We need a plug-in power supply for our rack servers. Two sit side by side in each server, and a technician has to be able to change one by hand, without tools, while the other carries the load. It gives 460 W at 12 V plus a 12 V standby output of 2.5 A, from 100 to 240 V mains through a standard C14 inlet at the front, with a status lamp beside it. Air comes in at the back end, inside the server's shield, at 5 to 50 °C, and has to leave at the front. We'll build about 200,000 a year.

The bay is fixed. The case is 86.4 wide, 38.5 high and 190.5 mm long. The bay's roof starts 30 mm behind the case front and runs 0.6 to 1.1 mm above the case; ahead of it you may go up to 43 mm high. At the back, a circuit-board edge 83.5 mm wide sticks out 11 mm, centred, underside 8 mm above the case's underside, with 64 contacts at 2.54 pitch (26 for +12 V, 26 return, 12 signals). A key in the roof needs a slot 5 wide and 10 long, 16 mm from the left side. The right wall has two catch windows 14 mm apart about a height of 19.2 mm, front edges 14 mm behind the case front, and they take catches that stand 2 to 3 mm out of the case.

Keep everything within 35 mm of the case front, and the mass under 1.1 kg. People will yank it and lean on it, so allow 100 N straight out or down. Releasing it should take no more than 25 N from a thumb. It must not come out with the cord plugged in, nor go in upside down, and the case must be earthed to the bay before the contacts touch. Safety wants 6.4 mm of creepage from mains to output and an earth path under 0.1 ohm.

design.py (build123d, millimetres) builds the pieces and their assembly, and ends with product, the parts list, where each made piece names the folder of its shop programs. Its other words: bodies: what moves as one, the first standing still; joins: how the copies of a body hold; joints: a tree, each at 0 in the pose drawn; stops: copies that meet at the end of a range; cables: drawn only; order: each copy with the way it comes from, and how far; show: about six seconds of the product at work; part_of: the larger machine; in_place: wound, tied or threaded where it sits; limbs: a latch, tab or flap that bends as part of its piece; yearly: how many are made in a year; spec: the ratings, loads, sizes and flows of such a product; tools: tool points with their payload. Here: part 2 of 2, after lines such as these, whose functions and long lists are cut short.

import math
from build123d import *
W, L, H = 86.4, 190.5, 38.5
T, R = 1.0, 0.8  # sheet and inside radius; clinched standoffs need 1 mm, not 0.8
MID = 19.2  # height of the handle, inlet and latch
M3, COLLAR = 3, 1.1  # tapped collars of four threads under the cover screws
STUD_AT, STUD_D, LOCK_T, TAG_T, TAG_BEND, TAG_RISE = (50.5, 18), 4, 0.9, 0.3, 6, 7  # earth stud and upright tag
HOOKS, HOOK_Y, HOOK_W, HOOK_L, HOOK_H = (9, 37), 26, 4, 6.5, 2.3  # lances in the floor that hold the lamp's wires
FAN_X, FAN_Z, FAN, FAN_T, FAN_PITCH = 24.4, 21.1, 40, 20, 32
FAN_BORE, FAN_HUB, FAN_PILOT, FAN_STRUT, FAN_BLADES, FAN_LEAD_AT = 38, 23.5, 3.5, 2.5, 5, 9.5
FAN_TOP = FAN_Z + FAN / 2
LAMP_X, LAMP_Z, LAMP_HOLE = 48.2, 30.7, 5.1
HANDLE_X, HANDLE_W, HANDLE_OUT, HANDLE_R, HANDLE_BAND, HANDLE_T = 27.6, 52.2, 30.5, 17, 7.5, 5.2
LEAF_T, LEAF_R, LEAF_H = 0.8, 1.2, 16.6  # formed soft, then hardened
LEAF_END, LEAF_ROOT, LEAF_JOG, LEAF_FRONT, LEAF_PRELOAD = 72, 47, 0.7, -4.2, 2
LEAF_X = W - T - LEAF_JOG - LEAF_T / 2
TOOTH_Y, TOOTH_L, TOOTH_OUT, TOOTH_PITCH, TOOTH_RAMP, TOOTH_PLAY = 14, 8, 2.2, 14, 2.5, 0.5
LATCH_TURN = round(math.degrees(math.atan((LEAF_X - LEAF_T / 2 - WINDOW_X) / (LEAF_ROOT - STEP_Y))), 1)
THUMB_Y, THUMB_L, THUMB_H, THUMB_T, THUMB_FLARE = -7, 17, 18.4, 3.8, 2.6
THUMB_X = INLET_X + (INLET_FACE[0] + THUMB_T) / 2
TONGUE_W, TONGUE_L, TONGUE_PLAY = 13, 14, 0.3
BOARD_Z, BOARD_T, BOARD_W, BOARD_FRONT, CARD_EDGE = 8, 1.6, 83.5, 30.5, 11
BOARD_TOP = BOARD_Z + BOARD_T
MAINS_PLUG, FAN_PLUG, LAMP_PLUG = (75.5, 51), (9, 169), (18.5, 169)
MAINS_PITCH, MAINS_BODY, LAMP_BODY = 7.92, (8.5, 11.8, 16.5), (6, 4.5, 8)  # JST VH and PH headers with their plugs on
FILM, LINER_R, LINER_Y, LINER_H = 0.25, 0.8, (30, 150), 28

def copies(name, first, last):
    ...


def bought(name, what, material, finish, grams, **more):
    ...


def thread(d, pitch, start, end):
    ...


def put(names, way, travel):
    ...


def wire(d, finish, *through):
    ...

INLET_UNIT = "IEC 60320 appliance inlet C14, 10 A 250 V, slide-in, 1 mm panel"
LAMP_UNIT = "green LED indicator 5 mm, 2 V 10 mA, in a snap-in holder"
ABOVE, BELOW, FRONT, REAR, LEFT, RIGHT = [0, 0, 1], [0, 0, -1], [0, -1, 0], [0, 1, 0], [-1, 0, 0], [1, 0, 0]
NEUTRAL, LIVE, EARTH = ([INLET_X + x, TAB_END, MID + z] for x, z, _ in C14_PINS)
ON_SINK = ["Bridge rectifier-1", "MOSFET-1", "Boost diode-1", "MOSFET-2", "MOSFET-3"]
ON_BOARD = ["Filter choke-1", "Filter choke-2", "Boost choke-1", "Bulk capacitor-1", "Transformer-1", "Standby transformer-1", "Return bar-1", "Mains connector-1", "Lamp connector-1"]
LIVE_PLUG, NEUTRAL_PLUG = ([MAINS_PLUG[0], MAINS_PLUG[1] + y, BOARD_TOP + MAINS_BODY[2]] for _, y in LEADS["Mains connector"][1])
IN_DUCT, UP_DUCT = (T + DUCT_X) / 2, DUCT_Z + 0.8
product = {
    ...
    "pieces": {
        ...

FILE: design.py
        **bought("Mains inlet", INLET_UNIT, "PA6 V0", "black plastic", 7),
        **bought("Inlet pins", INLET_UNIT, "brass", "nickel", 4),
        **bought("Lamp holder", LAMP_UNIT, "PA6", "black plastic", 0.2),
        **bought("Status LED", LAMP_UNIT, "epoxy", "#1f8a35 plastic", 0.3),

        **bought("Cover screw", "countersunk screw M3 x 4, undercut head, cross recess, thread lock", "steel", "zinc steel", 0.3, threads=thread(M3, 0.5, 0.9, 4)),
        **bought("Fan screw", "thread-forming screw for plastics 4 x 10, pan head", "steel", "nickel", 1.3, threads=thread(4, -1.8, 0, 10)),
        **bought("Handle side screw", "thread-forming screw for plastics 3 x 10, undercut countersunk head", "steel", "zinc steel", 0.5, threads=thread(M3, -1.3, 0.9, 10)),
        **bought("Handle root screw", "thread-forming screw for plastics 3 x 8, pan head", "steel", "zinc steel", 0.7, threads=thread(M3, -1.3, 0, 8)),
        "Screw": {"bought": "ISO7045 M3x6"},  # with a patch of thread lock
        "Device screw": {"bought": "ISO7045 M3x8"},  # with a patch of thread lock; the devices lie on thermal paste
        **bought("Panel rivet", "countersunk tubular rivet 2 x 0.3 x 3.5", "steel", "zinc steel", 0.06, set=True),
        **bought("Leaf rivet", "countersunk tubular rivet 2 x 0.3 x 3", "steel", "zinc steel", 0.05, set=True),
        "Standoff": {"bought": "STANDOFF M3x8"},
        "Earth stud": {"bought": "STUD M4x8"},
        **bought("Earth tag", "earth lug M4 for soldering, tinned brass 0.3", "brass, tinned", "tinned", 0.15),
        **bought("Lock washer", "spring lock washer M4, DIN 127 B, 4.1 x 7.6 x 0.9", "steel", "zinc steel", 0.19),  # drawn as a closed ring
        "Earth nut": {"bought": "ISO4032 M4"},
    },
    "bodies": {"case": ["Base-1"], "rotor": ["Fan rotor-1"]},
    "joins": [
        *[[name, "Base-1", "press"] for name in [*copies("Standoff", 1, 5), "Earth stud-1"]],  # self-clinching, drawn without heads and grooves
        ["Thumb tab-1", "Latch leaf-1", "stake"],
        ["Lamp holder-1", "Front panel-1", "snap"],
        *[[name, "Cover-1", "snap"] for name in copies("Earthing clip", 1, 2)],
        ["Cover liner-1", "Cover-1", "glue"],
        ["Base liner-1", "Base-1", "glue"],
        *[["Silicone bed-1", name, "glue"] for name in ("Main board-1", "Bulk capacitor-1")],
        *[[name, "Main board-1", "solder"] for name in [*ON_SINK, *ON_BOARD, "Card header-1"]],
        ["Card header-1", "Control card-1", "solder"],
    ],
    "joints": [{"name": "fan", "type": "hinge", "on": "case", "moves": "rotor", "at": [FAN_X, T, FAN_Z], "axis": REAR}],
    # the leaf bends along its length from the front rivet, not about one point
    "limbs": [{"name": "latch", "of": "Latch leaf-1", "box": [[THUMB_X - 2, THUMB_Y - TONGUE_L - 1, -LEAF_H], [W + TOOTH_OUT + 1, LEAF_ROOT, LEAF_H]],
               "at": [LEAF_X, LEAF_ROOT, 0], "axis": BELOW, "range": [0, LATCH_TURN], "with": ["Thumb tab-1"]}],
    "stops": [{"joint": "latch", "at": 0, "between": ["latch", "Base-1"]}, {"joint": "latch", "at": LATCH_TURN, "between": ["latch", "Front panel-1"]}],
    "cables": [
        # the mains wires are soldered and sleeved at the inlet before it goes in; they, the fan and the lamp plug into the board
        wire(2.2, "brown plastic", (LIVE, REAR), ([67, 32, 18], ABOVE), ([66, 39, 28], REAR), ([71.5, 46, 31], RIGHT), (LIVE_PLUG, BELOW)),
        wire(2.2, "blue plastic", (NEUTRAL, REAR), ([66, 38, 32], REAR), ([70, 52, 32.5], [1, 1, 0]), (NEUTRAL_PLUG, BELOW)),
        wire(2.2, "#7fb02c plastic", (EARTH, LEFT), ([55, 26.5, 17], [-2, -1, -1]), ([STUD_AT[0], STUD_AT[1] + TAG_BEND, T + TAG_RISE], BELOW)),
        *[wire(0.9, colour, ([FAN_X - FAN / 2, T + 0.6, FAN_Z + FAN_LEAD_AT + (i - 1.5) / 3], LEFT), *[([IN_DUCT, y, UP_DUCT + 2 + i], REAR) for y in (8, *LINER_Y)],
               ([FAN_PLUG[0] + 2 * i - 3, FAN_PLUG[1], BOARD_TOP + 6], BELOW)) for i, colour in enumerate(("black plastic", "red plastic", "yellow plastic", "blue plastic"))],
        # the lamp's wires go through the panel with their crimps bare, and take the plug's housing inside
        *[wire(1, colour, ([LAMP_X + i, 9, LAMP_Z], REAR), ([46.5 + i / 2, 24, 14], [0, 1, -2]), *[([x, HOOK_Y + 0.8 + i / 2, T + 0.6], LEFT) for x in HOOKS[::-1]],
               ([IN_DUCT, HOOK_Y + i / 2, 12], ABOVE), *[([IN_DUCT, y, UP_DUCT + 0.5 - i / 2], REAR) for y in LINER_Y], ([12, 161 + i, 25], RIGHT),
               ([LAMP_PLUG[0] + i, LAMP_PLUG[1], BOARD_TOP + LAMP_BODY[2]], BELOW)) for i, colour in ((-1, "green plastic"), (1, "black plastic"))],
    ],
    "order": [
        {"put": ["Base-1"]},
        put([*copies("Standoff", 1, 5), "Earth stud-1"], BELOW, 12),
        put("Front panel-1", FRONT, 25),
        put(copies("Panel rivet", 1, 2), RIGHT, 8),
        put(copies("Panel rivet", 3, 4), BELOW, 8),
        {"group": "latch", "steps": [{"put": ["Latch leaf-1"]}, put("Thumb tab-1", RIGHT, 10)]},
        {"put": ["@latch"], "path": [[-3.6, 0, 0], [0, -85, 0]]},
        put(copies("Leaf rivet", 1, 2), RIGHT, 8),
        put("Handle-1", FRONT, 20),
        put("Handle side screw-1", LEFT, 15),
        put("Handle root screw-1", REAR, 12),
        put("Earth tag-1", ABOVE, 45),
        put("Lock washer-1", ABOVE, 45),
        put("Earth nut-1", ABOVE, 45),
        put(["Lamp holder-1", "Status LED-1"], FRONT, 15),
        put(["Mains inlet-1", "Inlet pins-1"], ABOVE, 40),
        {"put": ["Base liner-1"], "path": [[0, 0, 7.5], [0, 170, 0]]},
        {"group": "power stage", "steps": [
            {"put": ["Heat sink-1"]},
            put(ON_SINK, RIGHT, 15),
            put(copies("Device screw", 1, 5), RIGHT, 15)]},
        {"group": "controller", "steps": [{"put": ["Control card-1"]}, put("Card header-1", RIGHT, 10)]},
        {"group": "board", "steps": [
            {"put": ["Main board-1"]},
            put("@power stage", ABOVE, 35),
            put(copies("Screw", 6, 7), BELOW, 12),
            put(ON_BOARD, ABOVE, 35),
            put("@controller", ABOVE, 35),
            {"put": ["Silicone bed-1"], "in_place": "poured"}]},
        {"put": ["@board"], "path": [[0, 0, 4.3], [0, 170, 0]]},
        put(copies("Screw", 1, 5), ABOVE, 40),
        {"group": "fan", "steps": [{"put": ["Fan frame-1", "Fan rotor-1", "Fan leads-1"]}, put("Fan isolator-1", REAR, 10)]},
        put("@fan", ABOVE, 45),
        put(copies("Fan screw", 1, 4), FRONT, 12),
        {"group": "lid", "steps": [{"put": ["Cover-1"]}, put(copies("Earthing clip", 1, 2), ABOVE, 8), put("Cover liner-1", BELOW, 35)]},
        put("@lid", ABOVE, 35),
        put(copies("Cover screw", 1, 4), ABOVE, 8),
        put(copies("Cover screw", 5, 7), LEFT, 8),
    ],
    "show": [
        {"light": True, "seconds": 0.6},
        {"move": {"fan": 2160}, "seconds": 3, "steady": True},
        {"light": False, "seconds": 0.4},
        {"move": {"latch": LATCH_TURN}, "seconds": 1},
        {"move": {"latch": 0}, "seconds": 1},
    ],
    "spec": {
        # it takes 100 to 240 V; celsius is the range in storage, and it works from 5 to 50 C
        "size": [W + TOOTH_OUT, HANDLE_OUT + L + CARD_EDGE, FAN_TOP], "grams": 910, "volts": 230, "watts": 460, "celsius": [-40, 85],
        "mates": [["Mains inlet-1", "C14"], ["Fan frame-1", "fan 40"], ["Base-1", "common slot bay"], ["Main board-1", "common slot card edge"]],
        "swap": {"pull": FRONT, "grip": "Handle-1", "release": "latch", "tools": False},
        "air": {"in": REAR, "watts": 57, "rise": 15, "inlet": 50}, "ambient": 50,
        "amps": {"Return bar-1": 38.3},
        "loads": [{"on": "Handle-1", "newtons": 100, "way": way, "at": [HANDLE_X, HANDLE_BAND / 2 - HANDLE_OUT, MID]} for way in (FRONT, BELOW)],
    },
}
